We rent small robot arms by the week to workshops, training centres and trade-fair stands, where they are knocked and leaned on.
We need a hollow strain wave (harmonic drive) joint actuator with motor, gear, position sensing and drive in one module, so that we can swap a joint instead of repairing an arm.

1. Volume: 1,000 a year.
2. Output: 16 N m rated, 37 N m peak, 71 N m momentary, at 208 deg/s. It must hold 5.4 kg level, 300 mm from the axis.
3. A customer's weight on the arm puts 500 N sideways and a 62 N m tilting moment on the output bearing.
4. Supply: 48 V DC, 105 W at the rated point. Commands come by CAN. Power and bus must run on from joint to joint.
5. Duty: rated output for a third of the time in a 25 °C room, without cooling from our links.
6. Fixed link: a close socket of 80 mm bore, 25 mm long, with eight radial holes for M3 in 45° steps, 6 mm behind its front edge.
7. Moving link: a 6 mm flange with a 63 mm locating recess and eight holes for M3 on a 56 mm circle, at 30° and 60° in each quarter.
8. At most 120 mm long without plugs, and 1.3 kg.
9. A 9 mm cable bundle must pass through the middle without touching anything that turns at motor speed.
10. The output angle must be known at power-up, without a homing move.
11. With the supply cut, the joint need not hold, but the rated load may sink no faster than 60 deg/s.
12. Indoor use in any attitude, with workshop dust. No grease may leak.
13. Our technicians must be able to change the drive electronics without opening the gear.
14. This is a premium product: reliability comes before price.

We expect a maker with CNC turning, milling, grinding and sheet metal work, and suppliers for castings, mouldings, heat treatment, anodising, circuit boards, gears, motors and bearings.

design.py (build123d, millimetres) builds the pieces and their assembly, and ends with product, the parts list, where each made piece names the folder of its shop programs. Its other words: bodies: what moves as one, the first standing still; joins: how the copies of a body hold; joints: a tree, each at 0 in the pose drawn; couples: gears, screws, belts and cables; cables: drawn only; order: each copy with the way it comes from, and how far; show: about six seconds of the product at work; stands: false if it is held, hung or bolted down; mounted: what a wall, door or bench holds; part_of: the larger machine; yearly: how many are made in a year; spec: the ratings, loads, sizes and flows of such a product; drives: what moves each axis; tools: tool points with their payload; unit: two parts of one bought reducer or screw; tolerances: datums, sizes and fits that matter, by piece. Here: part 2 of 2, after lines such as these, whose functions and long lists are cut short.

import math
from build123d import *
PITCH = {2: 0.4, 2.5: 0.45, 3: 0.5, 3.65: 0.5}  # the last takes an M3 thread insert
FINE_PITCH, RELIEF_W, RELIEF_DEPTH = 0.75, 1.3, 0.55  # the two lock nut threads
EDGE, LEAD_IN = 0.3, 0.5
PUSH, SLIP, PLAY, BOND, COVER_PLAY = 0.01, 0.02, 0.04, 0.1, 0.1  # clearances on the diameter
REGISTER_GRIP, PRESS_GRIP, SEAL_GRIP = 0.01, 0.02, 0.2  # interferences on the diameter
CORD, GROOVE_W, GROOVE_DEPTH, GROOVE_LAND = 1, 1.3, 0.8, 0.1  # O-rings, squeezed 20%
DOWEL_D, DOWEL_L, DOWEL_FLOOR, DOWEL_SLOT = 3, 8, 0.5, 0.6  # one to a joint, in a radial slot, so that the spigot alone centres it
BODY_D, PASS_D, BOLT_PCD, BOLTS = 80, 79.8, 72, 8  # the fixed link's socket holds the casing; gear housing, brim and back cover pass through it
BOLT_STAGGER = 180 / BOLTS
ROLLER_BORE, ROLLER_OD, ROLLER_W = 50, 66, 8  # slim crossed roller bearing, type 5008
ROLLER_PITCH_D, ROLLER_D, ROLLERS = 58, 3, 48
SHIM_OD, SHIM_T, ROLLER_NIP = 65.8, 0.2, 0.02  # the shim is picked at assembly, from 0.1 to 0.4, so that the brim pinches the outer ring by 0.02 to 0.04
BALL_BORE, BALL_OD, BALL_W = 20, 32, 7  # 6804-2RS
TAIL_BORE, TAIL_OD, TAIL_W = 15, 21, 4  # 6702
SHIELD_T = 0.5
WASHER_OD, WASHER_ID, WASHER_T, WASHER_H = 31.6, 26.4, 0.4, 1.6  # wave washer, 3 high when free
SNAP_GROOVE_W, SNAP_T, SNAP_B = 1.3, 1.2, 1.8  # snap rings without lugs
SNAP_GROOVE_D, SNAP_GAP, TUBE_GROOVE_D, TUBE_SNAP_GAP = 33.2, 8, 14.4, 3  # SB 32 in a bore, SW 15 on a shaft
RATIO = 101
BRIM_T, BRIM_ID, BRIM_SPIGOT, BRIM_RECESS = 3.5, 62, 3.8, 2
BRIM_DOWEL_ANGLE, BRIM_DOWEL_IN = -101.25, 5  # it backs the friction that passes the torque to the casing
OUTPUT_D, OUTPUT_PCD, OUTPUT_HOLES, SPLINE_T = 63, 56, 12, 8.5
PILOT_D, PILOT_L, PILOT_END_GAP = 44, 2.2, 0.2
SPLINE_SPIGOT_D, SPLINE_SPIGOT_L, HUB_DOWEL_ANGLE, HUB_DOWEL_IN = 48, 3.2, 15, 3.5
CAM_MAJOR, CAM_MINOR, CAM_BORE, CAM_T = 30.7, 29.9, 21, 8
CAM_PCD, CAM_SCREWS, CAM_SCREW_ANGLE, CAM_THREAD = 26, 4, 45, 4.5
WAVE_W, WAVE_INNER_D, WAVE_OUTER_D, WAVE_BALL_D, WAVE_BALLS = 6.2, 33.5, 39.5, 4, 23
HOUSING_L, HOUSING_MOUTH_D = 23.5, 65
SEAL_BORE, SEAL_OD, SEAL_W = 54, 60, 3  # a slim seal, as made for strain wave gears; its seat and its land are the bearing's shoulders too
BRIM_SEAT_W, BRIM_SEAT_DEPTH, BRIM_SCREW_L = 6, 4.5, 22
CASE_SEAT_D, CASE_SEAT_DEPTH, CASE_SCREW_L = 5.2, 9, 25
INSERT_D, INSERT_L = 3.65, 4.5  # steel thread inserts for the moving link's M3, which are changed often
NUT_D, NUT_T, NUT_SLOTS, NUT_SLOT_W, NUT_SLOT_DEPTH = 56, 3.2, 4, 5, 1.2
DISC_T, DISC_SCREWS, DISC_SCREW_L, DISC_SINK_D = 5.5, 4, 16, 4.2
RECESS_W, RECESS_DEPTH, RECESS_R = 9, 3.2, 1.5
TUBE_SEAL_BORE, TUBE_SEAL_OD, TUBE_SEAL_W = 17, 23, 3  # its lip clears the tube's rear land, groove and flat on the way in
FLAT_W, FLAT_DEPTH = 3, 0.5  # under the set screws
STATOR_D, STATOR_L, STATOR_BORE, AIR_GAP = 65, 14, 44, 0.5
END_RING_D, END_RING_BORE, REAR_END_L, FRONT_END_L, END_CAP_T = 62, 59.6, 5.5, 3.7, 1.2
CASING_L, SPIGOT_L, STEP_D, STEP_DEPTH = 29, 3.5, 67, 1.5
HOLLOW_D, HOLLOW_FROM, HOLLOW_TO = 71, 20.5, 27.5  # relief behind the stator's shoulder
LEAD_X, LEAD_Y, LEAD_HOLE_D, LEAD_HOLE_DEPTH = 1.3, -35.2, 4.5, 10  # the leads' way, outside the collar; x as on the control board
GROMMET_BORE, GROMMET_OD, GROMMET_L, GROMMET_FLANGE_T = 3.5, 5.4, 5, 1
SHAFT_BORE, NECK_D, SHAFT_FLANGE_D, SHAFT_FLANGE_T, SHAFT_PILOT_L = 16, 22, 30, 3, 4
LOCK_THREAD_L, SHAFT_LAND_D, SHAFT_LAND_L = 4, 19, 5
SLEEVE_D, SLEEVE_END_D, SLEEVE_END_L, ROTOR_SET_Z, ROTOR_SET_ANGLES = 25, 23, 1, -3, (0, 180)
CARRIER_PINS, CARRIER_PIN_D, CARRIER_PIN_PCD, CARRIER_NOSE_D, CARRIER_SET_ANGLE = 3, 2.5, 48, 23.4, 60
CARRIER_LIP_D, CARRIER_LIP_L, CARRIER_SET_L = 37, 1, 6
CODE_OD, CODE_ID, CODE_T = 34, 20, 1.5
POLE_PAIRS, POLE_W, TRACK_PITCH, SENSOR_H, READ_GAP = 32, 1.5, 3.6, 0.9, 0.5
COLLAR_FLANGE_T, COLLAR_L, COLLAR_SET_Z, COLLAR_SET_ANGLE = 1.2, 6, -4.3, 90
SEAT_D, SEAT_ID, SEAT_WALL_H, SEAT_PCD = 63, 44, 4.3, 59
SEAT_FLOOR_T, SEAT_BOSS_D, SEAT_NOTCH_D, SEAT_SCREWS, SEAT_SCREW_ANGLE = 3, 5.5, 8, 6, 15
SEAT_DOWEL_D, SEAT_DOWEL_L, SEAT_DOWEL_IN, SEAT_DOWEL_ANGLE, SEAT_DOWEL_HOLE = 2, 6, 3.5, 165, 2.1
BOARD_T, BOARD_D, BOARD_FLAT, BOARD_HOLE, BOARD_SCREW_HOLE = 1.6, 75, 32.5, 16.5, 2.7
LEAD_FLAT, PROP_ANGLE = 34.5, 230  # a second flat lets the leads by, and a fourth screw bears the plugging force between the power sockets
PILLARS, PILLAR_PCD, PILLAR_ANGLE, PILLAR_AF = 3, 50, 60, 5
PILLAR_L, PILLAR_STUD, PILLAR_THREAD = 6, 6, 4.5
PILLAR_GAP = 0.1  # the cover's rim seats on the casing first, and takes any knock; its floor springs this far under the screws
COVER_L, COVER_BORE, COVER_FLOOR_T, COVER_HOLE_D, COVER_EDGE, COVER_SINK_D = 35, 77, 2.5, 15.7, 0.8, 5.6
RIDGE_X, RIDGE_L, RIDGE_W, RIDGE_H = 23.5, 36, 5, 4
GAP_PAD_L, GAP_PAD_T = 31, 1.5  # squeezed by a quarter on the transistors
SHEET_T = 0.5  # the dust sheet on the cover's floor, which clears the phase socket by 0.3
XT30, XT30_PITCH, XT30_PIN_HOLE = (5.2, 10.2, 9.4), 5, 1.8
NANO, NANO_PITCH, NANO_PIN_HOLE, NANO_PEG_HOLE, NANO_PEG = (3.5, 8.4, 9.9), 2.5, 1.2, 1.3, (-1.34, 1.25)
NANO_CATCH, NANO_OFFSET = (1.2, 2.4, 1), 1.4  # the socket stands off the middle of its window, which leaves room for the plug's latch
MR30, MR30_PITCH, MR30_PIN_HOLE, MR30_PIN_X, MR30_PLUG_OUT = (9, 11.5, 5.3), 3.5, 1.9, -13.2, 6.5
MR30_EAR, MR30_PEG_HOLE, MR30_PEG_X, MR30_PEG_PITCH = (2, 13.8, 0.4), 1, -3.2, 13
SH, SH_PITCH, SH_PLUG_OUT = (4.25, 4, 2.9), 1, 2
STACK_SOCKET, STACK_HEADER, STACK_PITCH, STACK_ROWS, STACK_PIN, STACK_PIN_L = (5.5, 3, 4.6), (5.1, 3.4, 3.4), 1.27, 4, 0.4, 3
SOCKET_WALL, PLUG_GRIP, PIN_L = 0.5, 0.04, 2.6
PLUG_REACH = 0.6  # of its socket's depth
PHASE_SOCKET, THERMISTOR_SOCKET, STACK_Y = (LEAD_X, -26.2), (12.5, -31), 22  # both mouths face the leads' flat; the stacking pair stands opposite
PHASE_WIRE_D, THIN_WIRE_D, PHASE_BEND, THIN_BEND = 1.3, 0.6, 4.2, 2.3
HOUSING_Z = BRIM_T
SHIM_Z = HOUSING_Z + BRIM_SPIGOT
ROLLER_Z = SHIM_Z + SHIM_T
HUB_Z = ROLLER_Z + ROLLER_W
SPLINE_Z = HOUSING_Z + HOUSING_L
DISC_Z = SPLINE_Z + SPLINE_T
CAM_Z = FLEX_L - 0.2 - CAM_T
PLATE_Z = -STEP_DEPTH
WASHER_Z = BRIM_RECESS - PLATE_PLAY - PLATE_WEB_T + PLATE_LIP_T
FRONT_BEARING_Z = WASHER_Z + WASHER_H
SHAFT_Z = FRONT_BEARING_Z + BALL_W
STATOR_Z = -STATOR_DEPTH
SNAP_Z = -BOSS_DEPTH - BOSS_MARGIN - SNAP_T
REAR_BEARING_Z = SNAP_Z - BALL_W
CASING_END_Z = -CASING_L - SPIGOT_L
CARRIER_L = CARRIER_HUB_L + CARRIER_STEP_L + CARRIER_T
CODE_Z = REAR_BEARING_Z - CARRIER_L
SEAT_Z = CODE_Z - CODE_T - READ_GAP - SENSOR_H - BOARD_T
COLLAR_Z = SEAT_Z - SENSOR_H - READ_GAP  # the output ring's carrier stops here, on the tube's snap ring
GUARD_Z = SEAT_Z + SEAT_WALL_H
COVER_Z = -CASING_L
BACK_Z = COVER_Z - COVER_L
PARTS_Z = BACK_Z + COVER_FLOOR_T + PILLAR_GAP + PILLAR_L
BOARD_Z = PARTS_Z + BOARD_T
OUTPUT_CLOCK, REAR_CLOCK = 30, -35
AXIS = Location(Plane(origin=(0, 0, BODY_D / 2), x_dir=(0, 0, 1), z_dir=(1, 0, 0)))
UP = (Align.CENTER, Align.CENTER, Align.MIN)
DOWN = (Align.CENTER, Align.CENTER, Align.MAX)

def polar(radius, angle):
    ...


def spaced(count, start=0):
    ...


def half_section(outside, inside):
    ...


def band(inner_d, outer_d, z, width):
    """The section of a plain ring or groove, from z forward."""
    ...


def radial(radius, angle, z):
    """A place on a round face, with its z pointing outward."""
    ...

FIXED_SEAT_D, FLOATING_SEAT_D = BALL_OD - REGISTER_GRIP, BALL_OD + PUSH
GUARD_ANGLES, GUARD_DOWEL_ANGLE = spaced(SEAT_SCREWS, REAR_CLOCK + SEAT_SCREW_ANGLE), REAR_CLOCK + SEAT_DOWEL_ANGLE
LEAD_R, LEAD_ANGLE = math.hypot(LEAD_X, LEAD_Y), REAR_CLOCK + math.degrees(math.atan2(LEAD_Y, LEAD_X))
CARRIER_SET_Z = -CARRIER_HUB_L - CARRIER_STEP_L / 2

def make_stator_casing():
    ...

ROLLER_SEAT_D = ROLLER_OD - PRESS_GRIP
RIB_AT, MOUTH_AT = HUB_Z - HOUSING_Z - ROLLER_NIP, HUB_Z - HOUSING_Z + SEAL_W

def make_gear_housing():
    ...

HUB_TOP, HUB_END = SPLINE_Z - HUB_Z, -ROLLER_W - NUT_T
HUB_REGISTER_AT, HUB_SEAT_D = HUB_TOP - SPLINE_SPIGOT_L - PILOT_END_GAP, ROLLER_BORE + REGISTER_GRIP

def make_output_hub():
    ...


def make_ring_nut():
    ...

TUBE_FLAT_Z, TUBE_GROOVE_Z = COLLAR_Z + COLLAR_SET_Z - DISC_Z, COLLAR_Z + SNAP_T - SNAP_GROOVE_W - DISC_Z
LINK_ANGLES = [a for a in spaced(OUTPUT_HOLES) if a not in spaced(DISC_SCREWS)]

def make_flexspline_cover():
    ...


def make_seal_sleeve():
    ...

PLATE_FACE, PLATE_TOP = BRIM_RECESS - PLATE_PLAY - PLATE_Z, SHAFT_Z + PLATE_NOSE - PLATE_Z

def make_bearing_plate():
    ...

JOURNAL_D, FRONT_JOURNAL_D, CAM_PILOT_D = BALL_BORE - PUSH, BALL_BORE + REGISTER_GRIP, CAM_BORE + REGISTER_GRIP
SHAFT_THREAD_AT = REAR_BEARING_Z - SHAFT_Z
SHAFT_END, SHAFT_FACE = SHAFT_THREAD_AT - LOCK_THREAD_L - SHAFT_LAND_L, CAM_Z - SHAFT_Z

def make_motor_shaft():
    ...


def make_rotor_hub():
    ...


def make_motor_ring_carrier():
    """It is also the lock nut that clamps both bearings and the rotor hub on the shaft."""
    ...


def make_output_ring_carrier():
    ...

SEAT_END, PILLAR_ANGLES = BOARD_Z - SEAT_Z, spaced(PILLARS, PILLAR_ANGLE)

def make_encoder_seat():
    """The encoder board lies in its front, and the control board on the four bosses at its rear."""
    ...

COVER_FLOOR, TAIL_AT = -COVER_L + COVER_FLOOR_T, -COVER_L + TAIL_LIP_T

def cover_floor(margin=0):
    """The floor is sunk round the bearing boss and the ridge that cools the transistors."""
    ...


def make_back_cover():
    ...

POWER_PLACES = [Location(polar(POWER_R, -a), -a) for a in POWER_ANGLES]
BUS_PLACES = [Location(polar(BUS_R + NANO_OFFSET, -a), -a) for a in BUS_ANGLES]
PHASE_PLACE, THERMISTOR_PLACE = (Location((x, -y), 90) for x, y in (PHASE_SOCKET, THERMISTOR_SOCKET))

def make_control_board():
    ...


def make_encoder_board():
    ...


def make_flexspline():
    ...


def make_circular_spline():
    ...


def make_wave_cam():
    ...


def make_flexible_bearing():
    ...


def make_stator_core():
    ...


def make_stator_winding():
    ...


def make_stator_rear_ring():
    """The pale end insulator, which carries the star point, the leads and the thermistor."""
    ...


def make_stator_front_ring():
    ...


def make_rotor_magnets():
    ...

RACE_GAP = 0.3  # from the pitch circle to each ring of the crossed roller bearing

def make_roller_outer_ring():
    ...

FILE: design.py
def make_roller_inner_ring():
    """With its rollers, whose axes cross in turn."""
    rim = ROLLER_PITCH_D - 2 * RACE_GAP
    with BuildPart() as ring:
        revolve(half_section([(rim, 0), (rim, ROLLER_W)], [(ROLLER_BORE, 0, EDGE), (ROLLER_BORE, ROLLER_W, EDGE)]), Axis.Z)
        with Locations((0, 0, ROLLER_W / 2)):
            for start, tilt in ((0, 45), (360 / ROLLERS, -45)):
                with PolarLocations(ROLLER_PITCH_D / 2, ROLLERS // 2, start):
                    Cylinder(ROLLER_D / 2, ROLLER_D - 0.05, rotation=(0, tilt, 0))
    return ring.part


def ball_race(bore, outer_d):
    """Pitch diameter, ball diameter and number of balls of a thin-section bearing."""
    pitch_d, ball_d = (bore + outer_d) / 2, 0.28 * (outer_d - bore)
    return pitch_d, ball_d, round(1.7 * pitch_d / ball_d)


def make_inner_ring(bore, outer_d, width):
    pitch_d, ball_d, _ = ball_race(bore, outer_d)
    rim = pitch_d - 0.65 * ball_d
    with BuildPart() as ring:
        revolve(half_section([(rim, 0), (rim, width)], [(bore, 0, EDGE), (bore, width, EDGE)]), Axis.Z)
        with Locations((0, 0, width / 2)):
            Torus(pitch_d / 2, (ball_d + SLIP) / 2, mode=Mode.SUBTRACT)
    return ring.part


def make_outer_ring(bore, outer_d, width):
    """With its balls and seals."""
    pitch_d, ball_d, balls = ball_race(bore, outer_d)
    lip, race = pitch_d - 0.65 * ball_d + PLAY, pitch_d + 0.65 * ball_d
    with BuildPart() as ring:
        revolve(half_section([(outer_d, 0, EDGE), (outer_d, width, EDGE)], [(race, 0), (race, width)]), Axis.Z)
        for z in (EDGE, width - EDGE - SHIELD_T):
            revolve(band(lip, race, z, SHIELD_T), Axis.Z)
        with Locations((0, 0, width / 2)):
            with PolarLocations(pitch_d / 2, balls, 4):
                Sphere(ball_d / 2, rotation=(0, 90, 0))
    return ring.part


def make_lip_seal(bore, seat_d, width):
    """Its open side, toward the grease, lies on z = 0, and its lip as it sits on the shaft."""
    outer_d, wall = seat_d + SEAL_GRIP, (seat_d - bore) / 4
    with BuildPart() as seal:
        revolve(half_section([(outer_d - wall, 0), (outer_d, 0, EDGE), (outer_d, width, EDGE)],
                             [(outer_d - wall, width * 0.7), (bore + 1.6 * wall, width * 0.7), (bore + wall, width * 0.1), (bore + wall / 2, width * 0.1),
                              (bore, width * 0.3), (bore + wall * 0.6, width * 0.7), (bore + wall * 0.6, width)]), Axis.Z)
    return seal.part


def make_o_ring(bore):
    with BuildPart() as ring:
        Torus((bore + CORD) / 2, CORD / 2)
    return ring.part


def make_grommet():
    with BuildPart() as grommet:
        Cylinder(GROMMET_OD / 2, GROMMET_FLANGE_T, align=DOWN)
        Cylinder((LEAD_HOLE_D + SEAL_GRIP) / 2, GROMMET_L, align=UP)
        Hole(GROMMET_BORE / 2)
    return grommet.part


def make_shim():
    with BuildPart() as shim:
        revolve(band(BRIM_ID, SHIM_OD, 0, SHIM_T), Axis.Z)
    return shim.part


def make_wave_washer():
    rise = (WASHER_H - WASHER_T) / 2
    edges = [Edge.make_spline([(*polar(d / 2, a), rise + rise * math.cos(math.radians(3 * a))) for a in spaced(36)], periodic=True) for d in (WASHER_ID, WASHER_OD)]
    with BuildPart() as washer:
        extrude(Face.make_surface_from_curves(*edges), WASHER_T, dir=(0, 0, 1))
    return washer.part


def make_snap_ring(bore, gap):
    with BuildPart() as ring:
        revolve(band(bore, bore + 2 * SNAP_B, 0, SNAP_T), Axis.Z)
        with Locations((bore / 2 + SNAP_B, 0)):
            Box(4 * SNAP_B, gap, SNAP_T, align=UP, mode=Mode.SUBTRACT)
    return ring.part


def make_code_ring():
    """Its steel back lies on z = 0."""
    with BuildPart() as ring:
        revolve(half_section([(CODE_OD, -CODE_T), (CODE_OD, 0)], [(CODE_ID, -CODE_T), (CODE_ID, 0, EDGE)]), Axis.Z)
    return ring.part


def make_gap_pad():
    with BuildPart() as pad:
        Box(RIDGE_W, GAP_PAD_L, GAP_PAD_T, align=UP)
    return pad.part


def make_dust_sheet():
    """It closes round the sockets. Drawn as the control board lies, with its sticky side on z = 0."""
    with BuildPart() as sheet:
        extrude(cover_floor(EDGE), SHEET_T, dir=(0, 0, -1))
        with BuildSketch():
            with PolarLocations(PILLAR_PCD / 2, PILLARS, PILLAR_ANGLE):
                Circle(PILLAR_AF / 2 + 1)
            for places, (depth, width, _) in ((POWER_PLACES, XT30), (BUS_PLACES, NANO)):
                x, y, key = depth / 2, width / 2, depth / 5
                with Locations(places):
                    Polygon((-x, y), (-x, key - y), (key - x, -y), (x - key, -y), (x, key - y), (x, y))
        extrude(amount=-SHEET_T, mode=Mode.SUBTRACT)
    return sheet.part


def make_thread_insert():
    """A wound wire insert, drawn as a plain sleeve with its mouth on z = 0."""
    with BuildPart() as insert:
        revolve(band(3, INSERT_D + PRESS_GRIP, -INSERT_L, INSERT_L), Axis.Z)
    return insert.part


def make_dowel(d, length):
    with BuildPart() as pin:
        Cylinder(d / 2, length, align=UP)
        chamfer(pin.edges().filter_by(GeomType.CIRCLE), EDGE)
    return pin.part


CAP_HEAD = {2: (3.8, 1.5), 2.5: (4.5, 2), 3: (5.5, 2.5)}  # ISO 4762: head diameter, key
SMALL_KEY = {2: 0.9, 2.5: 1.3}  # ISO 4026
BUTTON_HEAD_D, BUTTON_HEAD_H, LOW_HEAD_KEY = 4.7, 1.4, 1.5  # M2.5, ISO 7380 and ISO 10642
PAN_HEAD_D, PAN_HEAD_H, CROSS_L, CROSS_W = 5.6, 2.4, 3, 0.7  # M3, ISO 7045
BOARD_SCREW_L, COVER_SCREW_L, CAM_SCREW_L, SEAT_SCREW_L, SET_SCREW_L = 5, 6, 6, 12, 3


def key_socket(key, z):
    with BuildSketch(Plane.XY.offset(z)) as socket:
        RegularPolygon(key / 2, 6, major_radius=False)
    return socket.sketch


def make_cap_screw(size, length):
    head_d, key = CAP_HEAD[size]
    with BuildPart() as screw:
        Cylinder(head_d / 2, size, align=UP)
        Cylinder(size / 2, length, align=DOWN)
        rims = screw.edges().filter_by(GeomType.CIRCLE).sort_by(Axis.Z)
        chamfer([rims[0], rims[-1]], size / 10)
        extrude(key_socket(key, size), -0.55 * size, mode=Mode.SUBTRACT)
    return screw.part


def make_set_screw(size, length):
    with BuildPart() as screw:
        Cylinder(size / 2, length, align=DOWN)
        chamfer(screw.edges().filter_by(GeomType.CIRCLE).sort_by(Axis.Z)[0], size / 8)
        extrude(key_socket(SMALL_KEY[size], 0), -size / 2, mode=Mode.SUBTRACT)
    return screw.part


def make_button_screw():
    with BuildPart() as screw:
        Cylinder(BUTTON_HEAD_D / 2, BUTTON_HEAD_H, align=UP)
        fillet(screw.edges().filter_by(GeomType.CIRCLE).sort_by(Axis.Z)[-1], BUTTON_HEAD_H - 0.2)
        Cylinder(2.5 / 2, BOARD_SCREW_L, align=DOWN)
        extrude(key_socket(LOW_HEAD_KEY, BUTTON_HEAD_H), -1, mode=Mode.SUBTRACT)
    return screw.part


def make_pan_screw():
    with BuildPart() as screw:
        Cylinder(PAN_HEAD_D / 2, PAN_HEAD_H, align=UP)
        fillet(screw.edges().filter_by(GeomType.CIRCLE).sort_by(Axis.Z)[-1], PAN_HEAD_H / 2)
        Cylinder(3 / 2, DISC_SCREW_L, align=DOWN)
        with BuildSketch(Plane.XY.offset(PAN_HEAD_H)):
            Rectangle(CROSS_L, CROSS_W)
            Rectangle(CROSS_W, CROSS_L)
        extrude(amount=-PAN_HEAD_H * 2 / 3, mode=Mode.SUBTRACT)
    return screw.part


def make_countersunk_screw():
    with BuildPart() as screw:
        Cone(2.5 / 2, COVER_SINK_D / 2, (COVER_SINK_D - 2.5) / 2, align=DOWN)
        Cylinder(2.5 / 2, COVER_SCREW_L, align=DOWN)
        extrude(key_socket(LOW_HEAD_KEY, 0), -1.1, mode=Mode.SUBTRACT)
    return screw.part


def make_pillar():
    with BuildPart() as pillar:
        extrude(key_socket(PILLAR_AF, 0), PILLAR_L)
        Cylinder(2.5 / 2, PILLAR_STUD, align=DOWN)
        with Locations((0, 0, PILLAR_L)):
            Hole(2.5 / 2, PILLAR_THREAD)
    return pillar.part


def make_upright_socket(size, pitch, poles, hole):
    """A keyed shroud with its contacts, standing on the board."""
    depth, width, height = size
    with BuildPart() as socket:
        with BuildSketch() as outline:
            Rectangle(depth, width)
            chamfer(outline.vertices().group_by(Axis.Y)[0], depth / 5)
        extrude(amount=height)
        with BuildSketch(Plane.XY.offset(height)):
            offset(outline.sketch, -SOCKET_WALL, kind=Kind.INTERSECTION)
        extrude(amount=-0.7 * height, mode=Mode.SUBTRACT)
        with Locations((0, 0, -PIN_L)):
            with GridLocations(0, pitch, 1, poles):
                Cylinder(hole / 2 - 0.1, PIN_L + 0.85 * height, align=UP)
    return socket.part


def make_bus_socket():
    shroud = make_upright_socket(NANO, NANO_PITCH, 3, NANO_PIN_HOLE)
    with BuildPart() as socket:
        add(shroud)
        with Locations((-NANO[0] / 2, 0, NANO[2] - NANO_CATCH[2])):
            Box(*NANO_CATCH, align=(Align.MAX, Align.CENTER, Align.MAX))
        with Locations(NANO_PEG):
            Cylinder(NANO_PEG_HOLE / 2 - 0.1, PIN_L, align=DOWN)
    return socket.part


def plug_nose(size, grip=0):
    """The keyed section that a side-entry plug shares with its socket's mouth."""
    _, width, height = size
    with BuildSketch(Plane.YZ) as nose:
        with Locations((0, height / 2)):
            Rectangle(width - 2 * SOCKET_WALL + grip, height - 2 * SOCKET_WALL + grip)
        chamfer(nose.vertices().group_by(Axis.Y)[-1], SOCKET_WALL)
    return nose.sketch


def make_side_socket(size):
    with BuildPart() as socket:
        Box(*size, align=(Align.MAX, Align.CENTER, Align.MIN))
        extrude(plug_nose(size), PLUG_REACH * size[0], dir=(-1, 0, 0), mode=Mode.SUBTRACT)
    return socket.part


def make_phase_socket():
    """With its three bent pins and two soldered ears."""
    shroud, pin_d, middle = make_side_socket(MR30), MR30_PIN_HOLE - 0.3, MR30[2] / 2
    with BuildPart() as socket:
        add(shroud)
        with Locations((MR30_PIN_X, 0, middle)):
            with GridLocations(0, MR30_PITCH, 1, 3):
                Cylinder(pin_d / 2, middle + PIN_L, align=DOWN)
                Box(-MR30_PIN_X - MR30[0] + pin_d / 2, pin_d + 0.1, pin_d, align=(Align.MIN, Align.CENTER, Align.CENTER))
        with Locations((MR30_PEG_X, 0)):
            Box(*MR30_EAR, align=UP)
            with GridLocations(0, MR30_PEG_PITCH, 1, 2):
                Cylinder(MR30_PEG_HOLE / 2 - 0.15, PIN_L, align=DOWN)
    return socket.part


def make_stack_socket():
    with BuildPart() as socket:
        Box(*STACK_SOCKET, align=UP)
        with Locations((0, 0, STACK_SOCKET[2])):
            with GridLocations(STACK_PITCH, STACK_PITCH, STACK_ROWS, 2):
                Box(STACK_PIN + BOND, STACK_PIN + BOND, STACK_PIN_L + LEAD_IN, align=DOWN, mode=Mode.SUBTRACT)
    return socket.part


def make_stack_header():
    with BuildPart() as header:
        Box(*STACK_HEADER, align=UP)
        with Locations((0, 0, STACK_HEADER[2])):
            with GridLocations(STACK_PITCH, STACK_PITCH, STACK_ROWS, 2):
                Box(STACK_PIN, STACK_PIN, STACK_PIN_L, align=UP)
    return header.part


def make_side_plug(size, length):
    with BuildPart() as plug:
        with Locations((0, 0, size[2] / 2)):
            Box(length, size[1] - SOCKET_WALL, size[2] - SOCKET_WALL, align=(Align.MIN, Align.CENTER, Align.CENTER))
        extrude(plug_nose(size, PLUG_GRIP), PLUG_REACH * size[0], dir=(-1, 0, 0))
    return plug.part


# ---- Places

def at(z, clock=0):
    """On the axis at station z, turned by clock."""
    return AXIS * Location((0, 0, z), (0, 0, clock))


FLIP = Rot(180, 0, 0)


def circle_of(pcd, angles, z, clock=0):
    return [at(z, clock + a) * Pos(pcd / 2, 0) for a in angles]


CONTROL_BOARD = at(BOARD_Z, REAR_CLOCK) * FLIP
PARTS_FACE = CONTROL_BOARD * Pos(0, 0, BOARD_T)
TAIL_Z = COVER_Z + TAIL_AT
O_RING_OFFSET = GROOVE_LAND + GROOVE_W / 2
DISC_RING_D, SPLINE_RING_D, BRIM_RING_D = (d - 2 * CORD for d in (PILOT_D, SPLINE_SPIGOT_D, ROLLER_OD))

if __name__ == "__main__":
    ball_inner, ball_outer = make_inner_ring(BALL_BORE, BALL_OD, BALL_W), make_outer_ring(BALL_BORE, BALL_OD, BALL_W)
    brim_screw, case_screw, disc_screw = make_cap_screw(3, BRIM_SCREW_L), make_cap_screw(2.5, CASE_SCREW_L), make_pan_screw()
    cam_screw, seat_screw, rotor_set_screw = make_cap_screw(2, CAM_SCREW_L), make_cap_screw(2, SEAT_SCREW_L), make_set_screw(2.5, SET_SCREW_L)
    board_screw, cover_screw, pillar, dowel = make_button_screw(), make_countersunk_screw(), make_pillar(), make_dowel(DOWEL_D, DOWEL_L)
    power_socket, bus_socket = make_upright_socket(XT30, XT30_PITCH, 2, XT30_PIN_HOLE), make_bus_socket()
    thread_insert = make_thread_insert()
    assembly = Compound(children=[
        at(0) * make_stator_casing(),  # Stator casing-1
        at(HOUSING_Z) * make_gear_housing(),  # Gear housing-1
        at(0) * make_flexspline(),  # Flexspline-1
        at(ROLLER_Z) * make_roller_outer_ring(),  # Output bearing outer ring-1
        at(SHIM_Z) * make_shim(),  # Bearing shim-1
        at(HUB_Z) * make_lip_seal(SEAL_BORE, SEAL_OD, SEAL_W),  # Output seal-1
        at(BRIM_T + BRIM_SPIGOT / 2) * make_o_ring(BRIM_RING_D),  # Brim O-ring-1
        *[place * brim_screw for place in circle_of(BOLT_PCD, spaced(BOLTS), SPLINE_Z - BRIM_SEAT_DEPTH)],  # Brim screw
        *[place * case_screw for place in circle_of(BOLT_PCD, spaced(BOLTS, BOLT_STAGGER), SPLINE_Z - CASE_SEAT_DEPTH)],  # Casing screw
        at(-BRIM_DOWEL_IN, BRIM_DOWEL_ANGLE) * Pos(BOLT_PCD / 2, 0) * dowel,  # Dowel-1
        at(CASING_END_Z, LEAD_ANGLE) * Pos(LEAD_R, 0) * make_grommet(),  # Grommet-1
        at(PLATE_Z) * make_bearing_plate(),  # Bearing plate-1
        at(WASHER_Z) * make_wave_washer(),  # Wave washer-1
        at(FRONT_BEARING_Z) * ball_outer,  # Motor bearing outer ring-1
        at(REAR_BEARING_Z) * ball_outer,  # Motor bearing outer ring-2
        at(SNAP_Z) * make_snap_ring(SNAP_GROOVE_D - 2 * SNAP_B, SNAP_GAP),  # Snap ring-1
        at(STATOR_Z, REAR_CLOCK) * make_stator_core(),  # Stator core-1
        at(STATOR_Z, REAR_CLOCK) * make_stator_winding(),  # Stator winding-1
        at(STATOR_Z, REAR_CLOCK) * make_stator_rear_ring(),  # Stator rear ring-1
        at(STATOR_Z + STATOR_L) * make_stator_front_ring(),  # Stator front ring-1

        at(HUB_Z, OUTPUT_CLOCK) * make_output_hub(),  # Output hub-1
        *[place * thread_insert for place in circle_of(OUTPUT_PCD, LINK_ANGLES, SPLINE_Z - EDGE, OUTPUT_CLOCK)],  # Thread insert
        at(ROLLER_Z) * make_roller_inner_ring(),  # Output bearing inner ring-1
        at(ROLLER_Z) * make_ring_nut(),  # Ring nut-1
        at(SPLINE_Z - HUB_DOWEL_IN, OUTPUT_CLOCK + HUB_DOWEL_ANGLE) * Pos(OUTPUT_PCD / 2, 0) * dowel,  # Dowel-2
        at(SPLINE_Z, OUTPUT_CLOCK) * make_circular_spline(),  # Circular spline-1
        at(SPLINE_Z - O_RING_OFFSET) * make_o_ring(SPLINE_RING_D),  # Spline O-ring-1
        at(DISC_Z, OUTPUT_CLOCK) * make_flexspline_cover(),  # Flexspline cover-1
        at(DISC_Z - O_RING_OFFSET) * make_o_ring(DISC_RING_D),  # Disc O-ring-1
        *[place * disc_screw for place in circle_of(OUTPUT_PCD, spaced(DISC_SCREWS), DISC_Z + DISC_T - RECESS_DEPTH, OUTPUT_CLOCK)],  # Disc screw
        at(DISC_Z - PILOT_L) * make_seal_sleeve(),  # Seal sleeve-1
        at(COLLAR_Z) * make_snap_ring(TUBE_GROOVE_D, TUBE_SNAP_GAP),  # Tube snap ring-1
        at(COLLAR_Z, OUTPUT_CLOCK) * make_output_ring_carrier(),  # Output ring carrier-1
        at(COLLAR_Z - CODE_T) * FLIP * make_code_ring(),  # Output code ring-1
        AXIS * radial(TAIL_BORE / 2 - FLAT_DEPTH + SET_SCREW_L, OUTPUT_CLOCK + COLLAR_SET_ANGLE, COLLAR_Z + COLLAR_SET_Z) * make_set_screw(2, SET_SCREW_L),  # Tube set screw-1
        at(TAIL_Z) * make_inner_ring(TAIL_BORE, TAIL_OD, TAIL_W),  # Tube bearing inner ring-1

        at(SHAFT_Z) * make_motor_shaft(),  # Motor shaft-1
        at(CAM_Z) * make_wave_cam(),  # Wave generator cam-1
        at(CAM_Z + CAM_T - WAVE_W) * make_flexible_bearing(),  # Wave generator bearing-1
        *[place * FLIP * cam_screw for place in circle_of(CAM_PCD, spaced(CAM_SCREWS, CAM_SCREW_ANGLE), CAM_Z - SHAFT_FLANGE_T)],  # Cam screw
        at(CAM_Z + CAM_T) * FLIP * make_lip_seal(TUBE_SEAL_BORE, TUBE_SEAL_OD, TUBE_SEAL_W),  # Tube seal-1
        at(FRONT_BEARING_Z) * ball_inner,  # Motor bearing inner ring-1
        at(REAR_BEARING_Z) * ball_inner,  # Motor bearing inner ring-2
        at(STATOR_Z) * make_rotor_hub(),  # Rotor hub-1
        at(STATOR_Z) * make_rotor_magnets(),  # Rotor magnets-1
        *[AXIS * radial(BALL_BORE / 2 - FLAT_DEPTH + SET_SCREW_L, a, ROTOR_SET_Z) * rotor_set_screw for a in ROTOR_SET_ANGLES],  # Rotor set screw
        at(REAR_BEARING_Z) * make_motor_ring_carrier(),  # Motor ring carrier-1
        at(CODE_Z) * make_code_ring(),  # Motor code ring-1
        AXIS * radial((SHAFT_LAND_D - SLIP) / 2 + CARRIER_SET_L, CARRIER_SET_ANGLE, REAR_BEARING_Z + CARRIER_SET_Z) * make_set_screw(2, CARRIER_SET_L),  # Carrier set screw-1

        at(SEAT_Z, REAR_CLOCK) * make_encoder_seat(),  # Encoder seat-1
        at(SEAT_Z, REAR_CLOCK) * make_encoder_board(),  # Encoder board-1
        at(GUARD_Z + SEAT_DOWEL_IN - SEAT_DOWEL_L, GUARD_DOWEL_ANGLE) * Pos(SEAT_PCD / 2, 0) * make_dowel(SEAT_DOWEL_D, SEAT_DOWEL_L),  # Seat dowel-1
        *[place * FLIP * seat_screw for place in circle_of(SEAT_PCD, GUARD_ANGLES, SEAT_Z - SEAT_FLOOR_T)],  # Seat screw
        *[place * board_screw for place in [*circle_of(PILLAR_PCD, PILLAR_ANGLES, SEAT_Z + BOARD_T, REAR_CLOCK), PARTS_FACE * Pos(*polar(PILLAR_PCD / 2, -PROP_ANGLE))]],  # Board screw
        at(SEAT_Z, REAR_CLOCK) * Pos(0, STACK_Y) * FLIP * make_stack_socket(),  # Stacking socket-1
        at(BOARD_Z, REAR_CLOCK) * Pos(0, STACK_Y) * make_stack_header(),  # Stacking header-1
        CONTROL_BOARD * make_control_board(),  # Control board-1
        *[place * FLIP * pillar for place in circle_of(PILLAR_PCD, PILLAR_ANGLES, PARTS_Z, REAR_CLOCK)],  # Long standoff
        *[PARTS_FACE * place * power_socket for place in POWER_PLACES],  # Power socket
        *[PARTS_FACE * place * bus_socket for place in BUS_PLACES],  # CAN socket
        PARTS_FACE * PHASE_PLACE * make_phase_socket(),  # Phase socket-1
        PARTS_FACE * PHASE_PLACE * make_side_plug(MR30, MR30_PLUG_OUT),  # Phase plug-1
        PARTS_FACE * THERMISTOR_PLACE * make_side_socket(SH),  # Thermistor socket-1
        PARTS_FACE * THERMISTOR_PLACE * make_side_plug(SH, SH_PLUG_OUT),  # Thermistor plug-1
        PARTS_FACE * Pos(0, 0, PILLAR_L + PILLAR_GAP) * make_dust_sheet(),  # Dust sheet-1
        at(COVER_Z, REAR_CLOCK) * make_back_cover(),  # Back cover-1
        at(TAIL_Z) * make_outer_ring(TAIL_BORE, TAIL_OD, TAIL_W),  # Tube bearing outer ring-1
        at(COVER_Z + COVER_FLOOR + RIDGE_H, REAR_CLOCK) * Pos(RIDGE_X, 0) * make_gap_pad(),  # Gap pad-1
        *[place * FLIP * cover_screw for place in circle_of(PILLAR_PCD, PILLAR_ANGLES, BACK_Z, REAR_CLOCK)],  # Cover screw
    ])


# ---- The product

FRONT, REAR, CENTRE = [1, 0, 0], [-1, 0, 0], [0, 0, BODY_D / 2]
GEAR = "strain wave reducer, hat component set 17, 101 to 1, 16 N m"
MOTOR = "frameless torque motor 65 x 14, bore 36, 48 V, 0.6 N m, with thermistor"
ROLLER = "crossed roller bearing 50 x 66 x 8, slim, 5.1 kN"
TAIL = "thin ball bearing 6702-2RS, 15 x 21 x 4"
BRIGHT, DARK = "#d4d6da anodised aluminium", "#4b4b54 anodised aluminium"
STAINLESS = {"material": "stainless steel 304", "finish": "stainless steel"}
CODE_RING = f"magnetic nonius code ring {CODE_OD} x {CODE_ID} x {CODE_T}, axial, {POLE_PAIRS} pole pairs of {POLE_W} mm poles"
PAYLOAD_ARM, TILT_MOMENT, SIDE_LOAD = 300, 62, 500  # mm, N m, N
REGISTER_ZONE, STATION_BAND = 0.02, 0.03  # how true a piece's registers run to each other; plus or minus on a face, from the piece's seat at z = 0
SHAFT_ZONE = 0.025  # the motor shaft's pilot and rear journal, to its front journal


def copies(name, count):
    return [f"{name}-{k + 1}" for k in range(count)]


def put(names, way, travel=30):
    return {"put": [names] if isinstance(names, str) else names, "from": way, "travel": travel}


def outward(angle):
    x, y = polar(1, angle)
    return [0, -y, x]


def thread(male, size, z0, z1, pitch=None, x=0, y=0):
    return {"male": male, "d": size, "pitch": pitch or PITCH[size], "from": [x, y, z0], "to": [x, y, z1]}


def made(folder, finish, material="aluminium 6061-T6", **more):
    return {"folder": folder, "material": material, "finish": finish, **more}


def bought(name, material, finish, grams, **more):
    return {"bought": name, "material": material, "finish": finish, "grams": grams, **more}


def register(d, z, size, **more):
    return {"at": [d / 2, 0, z], "size": size, **more}


def station(d, z):
    return {"at": [d / 2, 0, z], "place": STATION_BAND}


def drawing(*features):
    return {"general": "ISO 2768-mK", "features": list(features)}


def cable(d, finish, *points):
    """Each point is (x, y, station, direction), with x toward the control board's flat."""
    frame = at(0, REAR_CLOCK)
    place = lambda *p: (frame * Pos(*p)).position
    return {"d": d, "finish": finish, "through": [["housing", list(place(x, y, z)), list((place(*way) - place(0, 0, 0)).normalized())] for x, y, z, way in points]}


def motor_lead(d, finish, in_grommet, plug_x, plug_y, plug_h, bend):
    """From the stator's rim through the grommet, outside the casing's collar and the encoder seat, and round the board's edge into its plug."""
    x, y, plug_z, rearward = LEAD_X + in_grommet[0], LEAD_Y + in_grommet[1], PARTS_Z - plug_h / 2, (0, 0, -1)
    return cable(d, finish, (x, -END_RING_D / 2, -HOLLOW_FROM - PHASE_WIRE_D, (0, -1, -0.3)), (x, y, CASING_END_Z + GROMMET_L, rearward),
                 (x, y, CASING_END_Z - GROMMET_FLANGE_T, rearward), (plug_x, plug_y - bend, plug_z + bend, rearward), (plug_x, plug_y, plug_z, (0, 1, 0)))


product = {
    "name": "Hollow-shaft strain wave joint actuator, 80 mm",
    "yearly": 1000,
    "pieces": {
        "Stator casing": made("stator_casing", DARK),
        "Gear housing": made("gear_housing", BRIGHT),
        "Output hub": made("output_hub", DARK, "aluminium 7075-T6", threads=[thread(True, ROLLER_BORE, HUB_END, -ROLLER_W, FINE_PITCH)]),
        "Ring nut": made("ring_nut", "aluminium", "aluminium 7075-T6", threads=[thread(False, ROLLER_BORE, 0, -NUT_T, FINE_PITCH)]),
        "Flexspline cover": made("flexspline_cover", DARK),
        "Seal sleeve": made("seal_sleeve", "ground steel", "steel C45"),
        "Bearing plate": made("bearing_plate", "aluminium"),
        "Motor shaft": made("motor_shaft", "aluminium", "aluminium 7075-T6", threads=[thread(True, BALL_BORE, SHAFT_THREAD_AT - LOCK_THREAD_L, SHAFT_THREAD_AT, FINE_PITCH)]),
        "Rotor hub": made("rotor_hub", "aluminium"),
        "Motor ring carrier": made("motor_ring_carrier", "aluminium", threads=[thread(False, BALL_BORE, 0, -LOCK_THREAD_L, FINE_PITCH)]),
        "Output ring carrier": made("output_ring_carrier", "aluminium"),
        "Encoder seat": made("encoder_seat", "aluminium"),
        "Back cover": made("back_cover", BRIGHT),
        "Control board": made("control_board", "#4f5156 plastic", "FR4"),
        "Encoder board": made("encoder_board", "black plastic", "FR4"),

        "Flexspline": bought(GEAR, "alloy steel", "bright steel", 71, threads=[thread(False, 3, BRIM_T, 0, None, *polar(BOLT_PCD / 2, a)) for a in spaced(BOLTS)]),
        "Circular spline": bought(GEAR, "ductile iron", "#55555e steel", 96),
        "Wave generator cam": bought(GEAR, "alloy steel", "#55555e steel", 21, threads=[thread(False, 2, 0, CAM_THREAD, None, *polar(CAM_PCD / 2, a)) for a in spaced(CAM_SCREWS, CAM_SCREW_ANGLE)]),
        "Wave generator bearing": bought(GEAR, "bearing steel", "bright steel", 20),
        "Stator core": bought(MOTOR, "laminated silicon steel", "#3c3c42 steel", 104),
        "Stator winding": bought(MOTOR, "copper", "#26262a paint", 48),
        "Stator rear ring": bought(MOTOR, "PBT-GF30", "white plastic", 4),
        "Stator front ring": bought(MOTOR, "PBT-GF30", "black plastic", 1),
        "Rotor magnets": bought(MOTOR, "steel ring with neodymium magnets", "nickel", 42),
        "Output bearing outer ring": bought(ROLLER, "bearing steel", "ground steel", 38),
        "Output bearing inner ring": bought(ROLLER, "bearing steel", "ground steel", 42),
        "Motor bearing outer ring": {"bought": "BEARING 6804", "grams": 12},
        "Motor bearing inner ring": {"bought": "BEARING 6804", "grams": 6},
        "Tube bearing outer ring": bought(TAIL, "bearing steel", "ground steel", 2.2),
        "Tube bearing inner ring": bought(TAIL, "bearing steel", "ground steel", 1.2),
        "Wave washer": bought("wave spring washer for bearing 6201, 31.6 x 26.4 x 0.4, 50 N", "spring steel", "bright steel", 0.7, flexible=True),
        "Snap ring": bought("bore circlip without lugs, SB 32 x 1.2, groove 33.2 x 1.3", "spring steel", "blackened spring steel", 1.5, flexible=True),
        "Tube snap ring": bought("shaft circlip without lugs, SW 15 x 1.2, groove 14.4 x 1.3", "spring steel", "blackened spring steel", 0.8, flexible=True),
        "Bearing shim": bought(f"precision shim ring {BRIM_ID} x {SHIM_OD} x {SHIM_T}, graded in steps of 0.02", "spring steel", "bright steel", 0.6),
        "Output seal": bought(f"slim rotary shaft seal {SEAL_BORE} x {SEAL_OD} x {SEAL_W}, nbr", "rubber NBR", "black rubber", 2.5),

        "Tube seal": bought(f"rotary shaft seal {TUBE_SEAL_BORE} x {TUBE_SEAL_OD} x {TUBE_SEAL_W}, nbr", "rubber NBR", "black rubber", 0.7),
        "Disc O-ring": {"bought": f"ORING {DISC_RING_D}x{CORD}", "material": "rubber NBR"},
        "Spline O-ring": {"bought": f"ORING {SPLINE_RING_D}x{CORD}", "material": "rubber NBR"},
        "Brim O-ring": {"bought": f"ORING {BRIM_RING_D}x{CORD}", "material": "rubber NBR"},
        "Motor code ring": bought(f"{CODE_RING}, for the input", "bonded ferrite on steel", "black plastic", 4.4),
        "Output code ring": bought(f"{CODE_RING}, for the output", "bonded ferrite on steel", "black plastic", 4.4),
        "Gap pad": bought(f"self-adhesive thermal gap pad {GAP_PAD_L} x {RIDGE_W} x {GAP_PAD_T}, 3 W/mK", "silicone", "light blue rubber", 0.6),
        "Dust sheet": bought(f"self-adhesive clear silicone sheet, {SHEET_T} thick, cut to the back cover's floor", "silicone", "white rubber", 2.1, flexible=True),
        "Grommet": bought("rubber sleeve grommet for a 4.5 mm hole, 4.5 x 3.5, 5 long", "rubber", "black rubber", 0.1, flexible=True),
        "Power socket": bought("XT30 board socket, upright, 15 A", "PA6", "yellow plastic", 1),
        "CAN socket": bought("Nano-Fit board socket, 3 poles, upright", "PA6", "black plastic", 0.5),
        "Phase socket": bought("MR30PW board socket, 3 poles, side entry, 15 A", "PA6", "yellow plastic", 1.6),
        "Phase plug": bought("MR30 plug, 3 poles, 15 A", "PA6", "yellow plastic", 1.4),
        "Thermistor socket": bought("JST SH board socket, 2 poles, side entry", "PA6", "white plastic", 0.1),
        "Thermistor plug": bought("JST SH plug, 2 poles", "PA6", "white plastic", 0.1),
        "Stacking socket": bought("board-to-board socket 2 x 4, 1.27 mm pitch, surface mount, 4.6 high", "PA6", "black plastic", 0.2),
        "Stacking header": bought("board-to-board pin header 2 x 4, 1.27 mm pitch, surface mount, 3.4 high", "PA6", "black plastic", 0.2),
        "Long standoff": bought("male-female hexagon standoff M2.5 x 6 + 6, 5 across flats, brass", "brass", "brass", 1.15,
                                threads=[thread(True, 2.5, 0, -PILLAR_STUD), thread(False, 2.5, PILLAR_L, PILLAR_L - PILLAR_THREAD)]),
        "Seat dowel": {"bought": f"ISO2338 {SEAT_DOWEL_D}x{SEAT_DOWEL_L}"},
        "Dowel": {"bought": f"ISO2338 {DOWEL_D}x{DOWEL_L}"},
        "Thread insert": bought(f"wire thread insert M3 x {INSERT_L}, tangless", "stainless steel 304", "stainless steel", 0.1, threads=[thread(False, 3, 0, -INSERT_L)]),
        # The cap screws are class 12.9. Every screw, set screw, standoff and lock nut goes in with thread locker.
        "Brim screw": {"bought": f"ISO4762 M3x{BRIM_SCREW_L}", "finish": "blackened steel"},
        "Casing screw": {"bought": f"ISO4762 M2.5x{CASE_SCREW_L}", "finish": "blackened steel"},
        "Disc screw": {"bought": f"ISO7045 M3x{DISC_SCREW_L}", **STAINLESS},
        "Cam screw": {"bought": f"ISO4762 M2x{CAM_SCREW_L}"},
        "Seat screw": {"bought": f"ISO4762 M2x{SEAT_SCREW_L}"},
        "Board screw": {"bought": f"ISO7380 M2.5x{BOARD_SCREW_L}", **STAINLESS},
        "Cover screw": {"bought": f"ISO10642 M2.5x{COVER_SCREW_L}", **STAINLESS},
        "Rotor set screw": {"bought": f"ISO4026 M2.5x{SET_SCREW_L}"},
        "Carrier set screw": {"bought": f"ISO4026 M2x{CARRIER_SET_L}"},
        "Tube set screw": {"bought": f"ISO4026 M2x{SET_SCREW_L}"},
    },
    "bodies": {
        "housing": ["Stator casing-1"],
        # the tube bearing's inner ring is free to slide on the tube, and turns with it by friction only
        "output": ["Output hub-1", *copies("Thread insert", len(LINK_ANGLES)), "Output bearing inner ring-1", "Ring nut-1", "Dowel-2", "Circular spline-1", "Spline O-ring-1", "Flexspline cover-1", "Disc O-ring-1",
                   *copies("Disc screw", DISC_SCREWS), "Seal sleeve-1", "Tube snap ring-1", "Output ring carrier-1", "Output code ring-1", "Tube set screw-1", "Tube bearing inner ring-1"],
        "rotor": ["Motor shaft-1", "Wave generator cam-1", "Wave generator bearing-1", *copies("Cam screw", CAM_SCREWS), "Tube seal-1", *copies("Motor bearing inner ring", 2),
                  "Rotor hub-1", "Rotor magnets-1", *copies("Rotor set screw", 2), "Motor ring carrier-1", "Motor code ring-1", "Carrier set screw-1"],
    },
    "joins": [
        ["Stator core-1", "Stator casing-1", "glue"], ["Rotor magnets-1", "Rotor hub-1", "glue"],
        ["Motor code ring-1", "Motor ring carrier-1", "glue"], ["Output code ring-1", "Output ring carrier-1", "glue"], ["Gap pad-1", "Back cover-1", "glue"],
        ["Dust sheet-1", "Back cover-1", "glue"],
        ["Output seal-1", "Gear housing-1", "press"], ["Tube seal-1", "Wave generator cam-1", "press"],
        ["Seal sleeve-1", "Flexspline cover-1", "press"], ["Grommet-1", "Stator casing-1", "press"],
        # the registers, from the cam round to the circular spline
        ["Wave generator cam-1", "Motor shaft-1", "press"], ["Motor bearing inner ring-1", "Motor shaft-1", "press"], ["Motor bearing outer ring-2", "Stator casing-1", "press"],
        ["Bearing plate-1", "Stator casing-1", "press"], ["Bearing plate-1", "Flexspline-1", "press"], ["Flexspline-1", "Gear housing-1", "press"],
        ["Output bearing outer ring-1", "Gear housing-1", "press"], ["Output bearing inner ring-1", "Output hub-1", "press"], ["Circular spline-1", "Output hub-1", "press"],
        ["Tube bearing outer ring-1", "Back cover-1", "glue"], ["Seal sleeve-1", "Flexspline cover-1", "glue"],  # retaining compound, which also keeps grease from creeping under the sleeve
        ["Ring nut-1", "Output hub-1", "glue"], ["Motor ring carrier-1", "Motor shaft-1", "glue"],  # thread locker
        *[[insert, "Output hub-1", "press"] for insert in copies("Thread insert", len(LINK_ANGLES))],  # wound in, and held by their own spring
        ["Dowel-1", "Stator casing-1", "press"], ["Dowel-2", "Output hub-1", "press"], ["Seat dowel-1", "Stator casing-1", "press"],
        *[[socket, "Control board-1", "solder"] for socket in (*copies("Power socket", 2), *copies("CAN socket", 2), "Phase socket-1", "Thermistor socket-1", "Stacking header-1")],
        ["Stacking socket-1", "Encoder board-1", "solder"],
        # friction holds both plugs, and they come out by hand
        ["Phase plug-1", "Phase socket-1", "press"], ["Thermistor plug-1", "Thermistor socket-1", "press"],
    ],
    "joints": [
        {"name": "output", "type": "hinge", "on": "housing", "moves": "output", "at": CENTRE, "axis": FRONT},
        {"name": "rotor", "type": "hinge", "on": "housing", "moves": "rotor", "at": CENTRE, "axis": FRONT},
    ],
    "couples": [{"follows": "rotor", "drive": "output", "ratio": RATIO, "between": ["Wave generator bearing-1", "Circular spline-1"], "unit": True}],
    # 0.23 N m rated and 0.52 N m peak at the motor, through 101 to 1 at 70%; 3,500 rpm. The gear sets the limit, and there is no holding brake.
    "drives": [{"joint": "output", "by": ["Stator core-1", "Rotor magnets-1"], "rated": 16, "peak": 37, "speed": 208, "brake": False}],
    # The rated torque holds the payload, link included, level; speeding it up draws on the peak torque.
    # The joint has no arm of its own: the tool point is the centre of the rated payload on the user's link
    "tools": [{"on": "Flexspline cover-1", "at": [DISC_Z + DISC_T, -PAYLOAD_ARM, BODY_D / 2], "payload_kg": 5.4}],
    # Rails: 48 V (24 V gives half the speed), 2.2 A rated and 5.7 A at most, from the robot's supply through either XT30 socket (the other feeds
    #   the next joint), a 7 A fuse, a surge diode and a soft start that holds the inrush to 1 A; the robot's battery or shunt clamp takes the braking energy;
    #   12 V, 0.1 A (LM5164) for the gate drivers; 5 V, 0.12 A (AP63205) for the encoders; 3.3 V, 0.1 A (AP2112K) for controller, CAN and current amplifiers.
    # Motor: 2.4 A rated, 5.4 A peak, from six 100 V transistors through three AWG 20 leads and the 15 A phase plug.
    # Winding thermistor: two AWG 32 leads to an analogue input of the controller. All five leads get their plugs after they are threaded through the grommet.
    # Motor and output encoders: both on the encoder board, on one SPI bus through the stacking pair, which mates as the control board goes on.
    # Commands: CAN through either Nano-Fit socket; the last joint takes a 120 ohm plug in its free one.
    # Stop: the robot's contactor cuts the supply. Without supply, on a watchdog reset or over 56 V, a seventh transistor closes the windings through 4.5 ohm:
    #   three resistors take the energy of the motion, and the rated payload sinks at 37 to 50 deg/s. No holding brake and no fan.
    "cables": [
        *[motor_lead(PHASE_WIRE_D, f"{colour} rubber", polar(0.6 * PHASE_WIRE_D, 90 - 120 * k), PHASE_SOCKET[0] + k * MR30_PITCH, PHASE_SOCKET[1] - MR30_PLUG_OUT, MR30[2], PHASE_BEND)
          for k, colour in ((-1, "red"), (0, "yellow"), (1, "blue"))],
        *[motor_lead(THIN_WIRE_D, "white rubber", polar(GROMMET_BORE / 2 - 0.4, 30 + 14 * k), THERMISTOR_SOCKET[0] + k * SH_PITCH / 2, THERMISTOR_SOCKET[1] - SH_PLUG_OUT, SH[2], THIN_BEND)
          for k in (-1, 1)],
    ],
    "order": [
        {"put": ["Gear housing-1"]},
        put(["Output bearing outer ring-1", "Output bearing inner ring-1"], REAR),
        put("Output seal-1", FRONT),
        {"group": "hub", "steps": [{"put": ["Output hub-1"]}, put(copies("Thread insert", len(LINK_ANGLES)), FRONT), put("Dowel-2", FRONT)]},
        put("@hub", FRONT),
        put("Ring nut-1", REAR),
        {"group": "spline", "steps": [{"put": ["Circular spline-1"]}, put("Spline O-ring-1", REAR)]},
        put("@spline", FRONT),
        put("Bearing shim-1", REAR),
        {"group": "flexspline", "steps": [{"put": ["Flexspline-1"]}, put("Brim O-ring-1", FRONT, 40)]},
        put("@flexspline", REAR, 40),
        put(copies("Brim screw", BOLTS), FRONT, 40),
        put("Bearing plate-1", REAR),
        put("Wave washer-1", FRONT, 50),
        {"group": "wave generator", "steps": [{"put": ["Wave generator cam-1", "Wave generator bearing-1"]}, put("Tube seal-1", FRONT), put("Motor shaft-1", REAR),
                                              put(copies("Cam screw", CAM_SCREWS), REAR, 70), put(["Motor bearing outer ring-1", "Motor bearing inner ring-1"], REAR, 60)]},
        put("@wave generator", FRONT, 80),
        {"group": "rotor", "steps": [{"put": ["Rotor hub-1"]}, put("Rotor magnets-1", FRONT)]},
        put("@rotor", REAR, 50),
        *[put(screw, outward(a), 40) for screw, a in zip(copies("Rotor set screw", 2), ROTOR_SET_ANGLES)],
        {"group": "casing", "steps": [{"put": ["Stator casing-1"]}, put("Dowel-1", FRONT), put(["Seat dowel-1", "Grommet-1"], REAR),
                                      put(["Motor bearing outer ring-2", "Motor bearing inner ring-2"], FRONT, 40), put("Snap ring-1", FRONT),
                                      put(["Stator core-1", "Stator winding-1", "Stator rear ring-1", "Stator front ring-1"], FRONT)]},
        put("@casing", REAR, 50),
        put(copies("Casing screw", BOLTS), FRONT, 50),
        {"group": "motor carrier", "steps": [{"put": ["Motor ring carrier-1"]}, put("Motor code ring-1", REAR)]},
        put("@motor carrier", REAR),
        put("Carrier set screw-1", outward(CARRIER_SET_ANGLE), 40),
        {"group": "output cover", "steps": [{"put": ["Flexspline cover-1"]}, put("Seal sleeve-1", REAR, 110), put("Disc O-ring-1", REAR, 110)]},
        put("@output cover", FRONT, 110),
        put(copies("Disc screw", DISC_SCREWS), FRONT),
        put("Tube snap ring-1", REAR),
        {"group": "encoder board", "steps": [{"put": ["Encoder board-1"]}, put("Stacking socket-1", REAR)]},
        {"group": "encoder", "steps": [{"put": ["Encoder seat-1"]}, put("@encoder board", FRONT), put(copies("Board screw", PILLARS), FRONT)]},
        put("@encoder", REAR),
        put(copies("Seat screw", SEAT_SCREWS), REAR),
        {"group": "output carrier", "steps": [{"put": ["Output ring carrier-1"]}, put("Output code ring-1", FRONT)]},
        put("@output carrier", REAR),
        put("Tube set screw-1", outward(OUTPUT_CLOCK + COLLAR_SET_ANGLE), 40),
        {"group": "drive", "steps": [{"put": ["Control board-1"]}, put("Stacking header-1", FRONT),
                                     put([*copies("Power socket", 2), *copies("CAN socket", 2), "Phase socket-1", "Thermistor socket-1"], REAR)]},
        put("@drive", REAR),
        put([*copies("Long standoff", PILLARS), f"Board screw-{PILLARS + 1}"], REAR),
        put(["Phase plug-1", "Thermistor plug-1"], outward(REAR_CLOCK - 90)),
        put("Dust sheet-1", REAR),
        {"group": "back cover", "steps": [{"put": ["Back cover-1"]}, put(["Tube bearing outer ring-1", "Tube bearing inner ring-1"], FRONT, 40), put("Gap pad-1", FRONT, 40)]},
        put("@back cover", REAR, 40),
        put(copies("Cover screw", PILLARS), REAR),
    ],
    # The registers centre the cam in the circular spline, and the stations set the gaps of both encoders. The h7 sizes fit the two links.
    "tolerances": {
        "Stator casing": drawing(register(STEP_D, PLATE_Z / 2, "H6"), register(FIXED_SEAT_D, REAR_BEARING_Z + BALL_W / 2, "H6", position=REGISTER_ZONE),
                                 station(SNAP_GROOVE_D - LEAD_IN, SNAP_Z + SNAP_T), station(SEAT_PCD, GUARD_Z),
                                 register(BODY_D, -CASING_L / 2, "h7")),
        "Bearing plate": drawing(register(STEP_D + REGISTER_GRIP, PLATE_FACE / 2, "js6"), register(FLOATING_SEAT_D, PLATE_TOP - BALL_W / 2, "JS6", position=REGISTER_ZONE)),
        "Gear housing": drawing(register(ROLLER_SEAT_D, RIB_AT / 2, "H6"), station(BRIM_ID, RIB_AT), register(PASS_D, HOUSING_L / 2, "h7")),
        "Output hub": drawing(register(HUB_SEAT_D, -ROLLER_W / 2, "h6"), register(SPLINE_SPIGOT_D, HUB_TOP - SPLINE_SPIGOT_L / 2, "H6", position=REGISTER_ZONE),
                              station(ROLLER_BORE, HUB_TOP)),
        "Motor shaft": drawing(register(FRONT_JOURNAL_D, -BALL_W / 2, "h6"), register(JOURNAL_D, SHAFT_THREAD_AT + BALL_W / 2, "h6", position=SHAFT_ZONE),
                               register(CAM_PILOT_D, SHAFT_FACE + SHAFT_PILOT_L / 2, "js6", position=SHAFT_ZONE)),
        "Flexspline cover": drawing(station(TUBE_GROOVE_D + EDGE, TUBE_GROOVE_Z + SNAP_GROOVE_W), register(OUTPUT_D, (DISC_T - RECESS_DEPTH) / 2, "h7")),
        "Motor ring carrier": drawing(station(CODE_ID, -CARRIER_L)),
        "Output ring carrier": drawing(station(CODE_OD - LEAD_IN, -CODE_T)),
        "Back cover": drawing(register(PASS_D, -COVER_L / 2, "h7")),
    },
    "show": [{"move": {"output": 180}, "seconds": 1.5}, {"move": {"output": -180}, "seconds": 3}, {"move": {"output": 0}, "seconds": 1.5}],
    "stands": False,
    "mounted": ["Stator casing-1"],
    "part_of": "exoskeleton or robot arm",
    "spec": {
        "grams": 1100,
        "size": [DISC_Z + DISC_T - PARTS_Z + NANO[2], BODY_D, BODY_D],
        # Drawn at rated torque and speed, of which 47 W are heat. The case alone sheds 0.44 W/K, enough for a 40% duty; running without a pause
        # needs a link that takes 1 W/K more. The drive lowers its current when the winding passes 90 C or its own board 70 C.
        "volts": 48, "watts": 105,
        "mates": [["Flexspline cover-1", f"PCD {OUTPUT_PCD}"], ["Stator casing-1", "M3"]],
        # the gear's momentary torque, and a side load on the user's link that gives the bearing its allowed tilting moment
        "loads": [{"joint": "output", "newton_metres": 71},
                  {"on": "Flexspline cover-1", "newtons": SIDE_LOAD, "way": [0, 0, -1], "at": [ROLLER_Z + ROLLER_W / 2 + 1000 * TILT_MOMENT / SIDE_LOAD, 0, BODY_D / 2]}],
    },
}
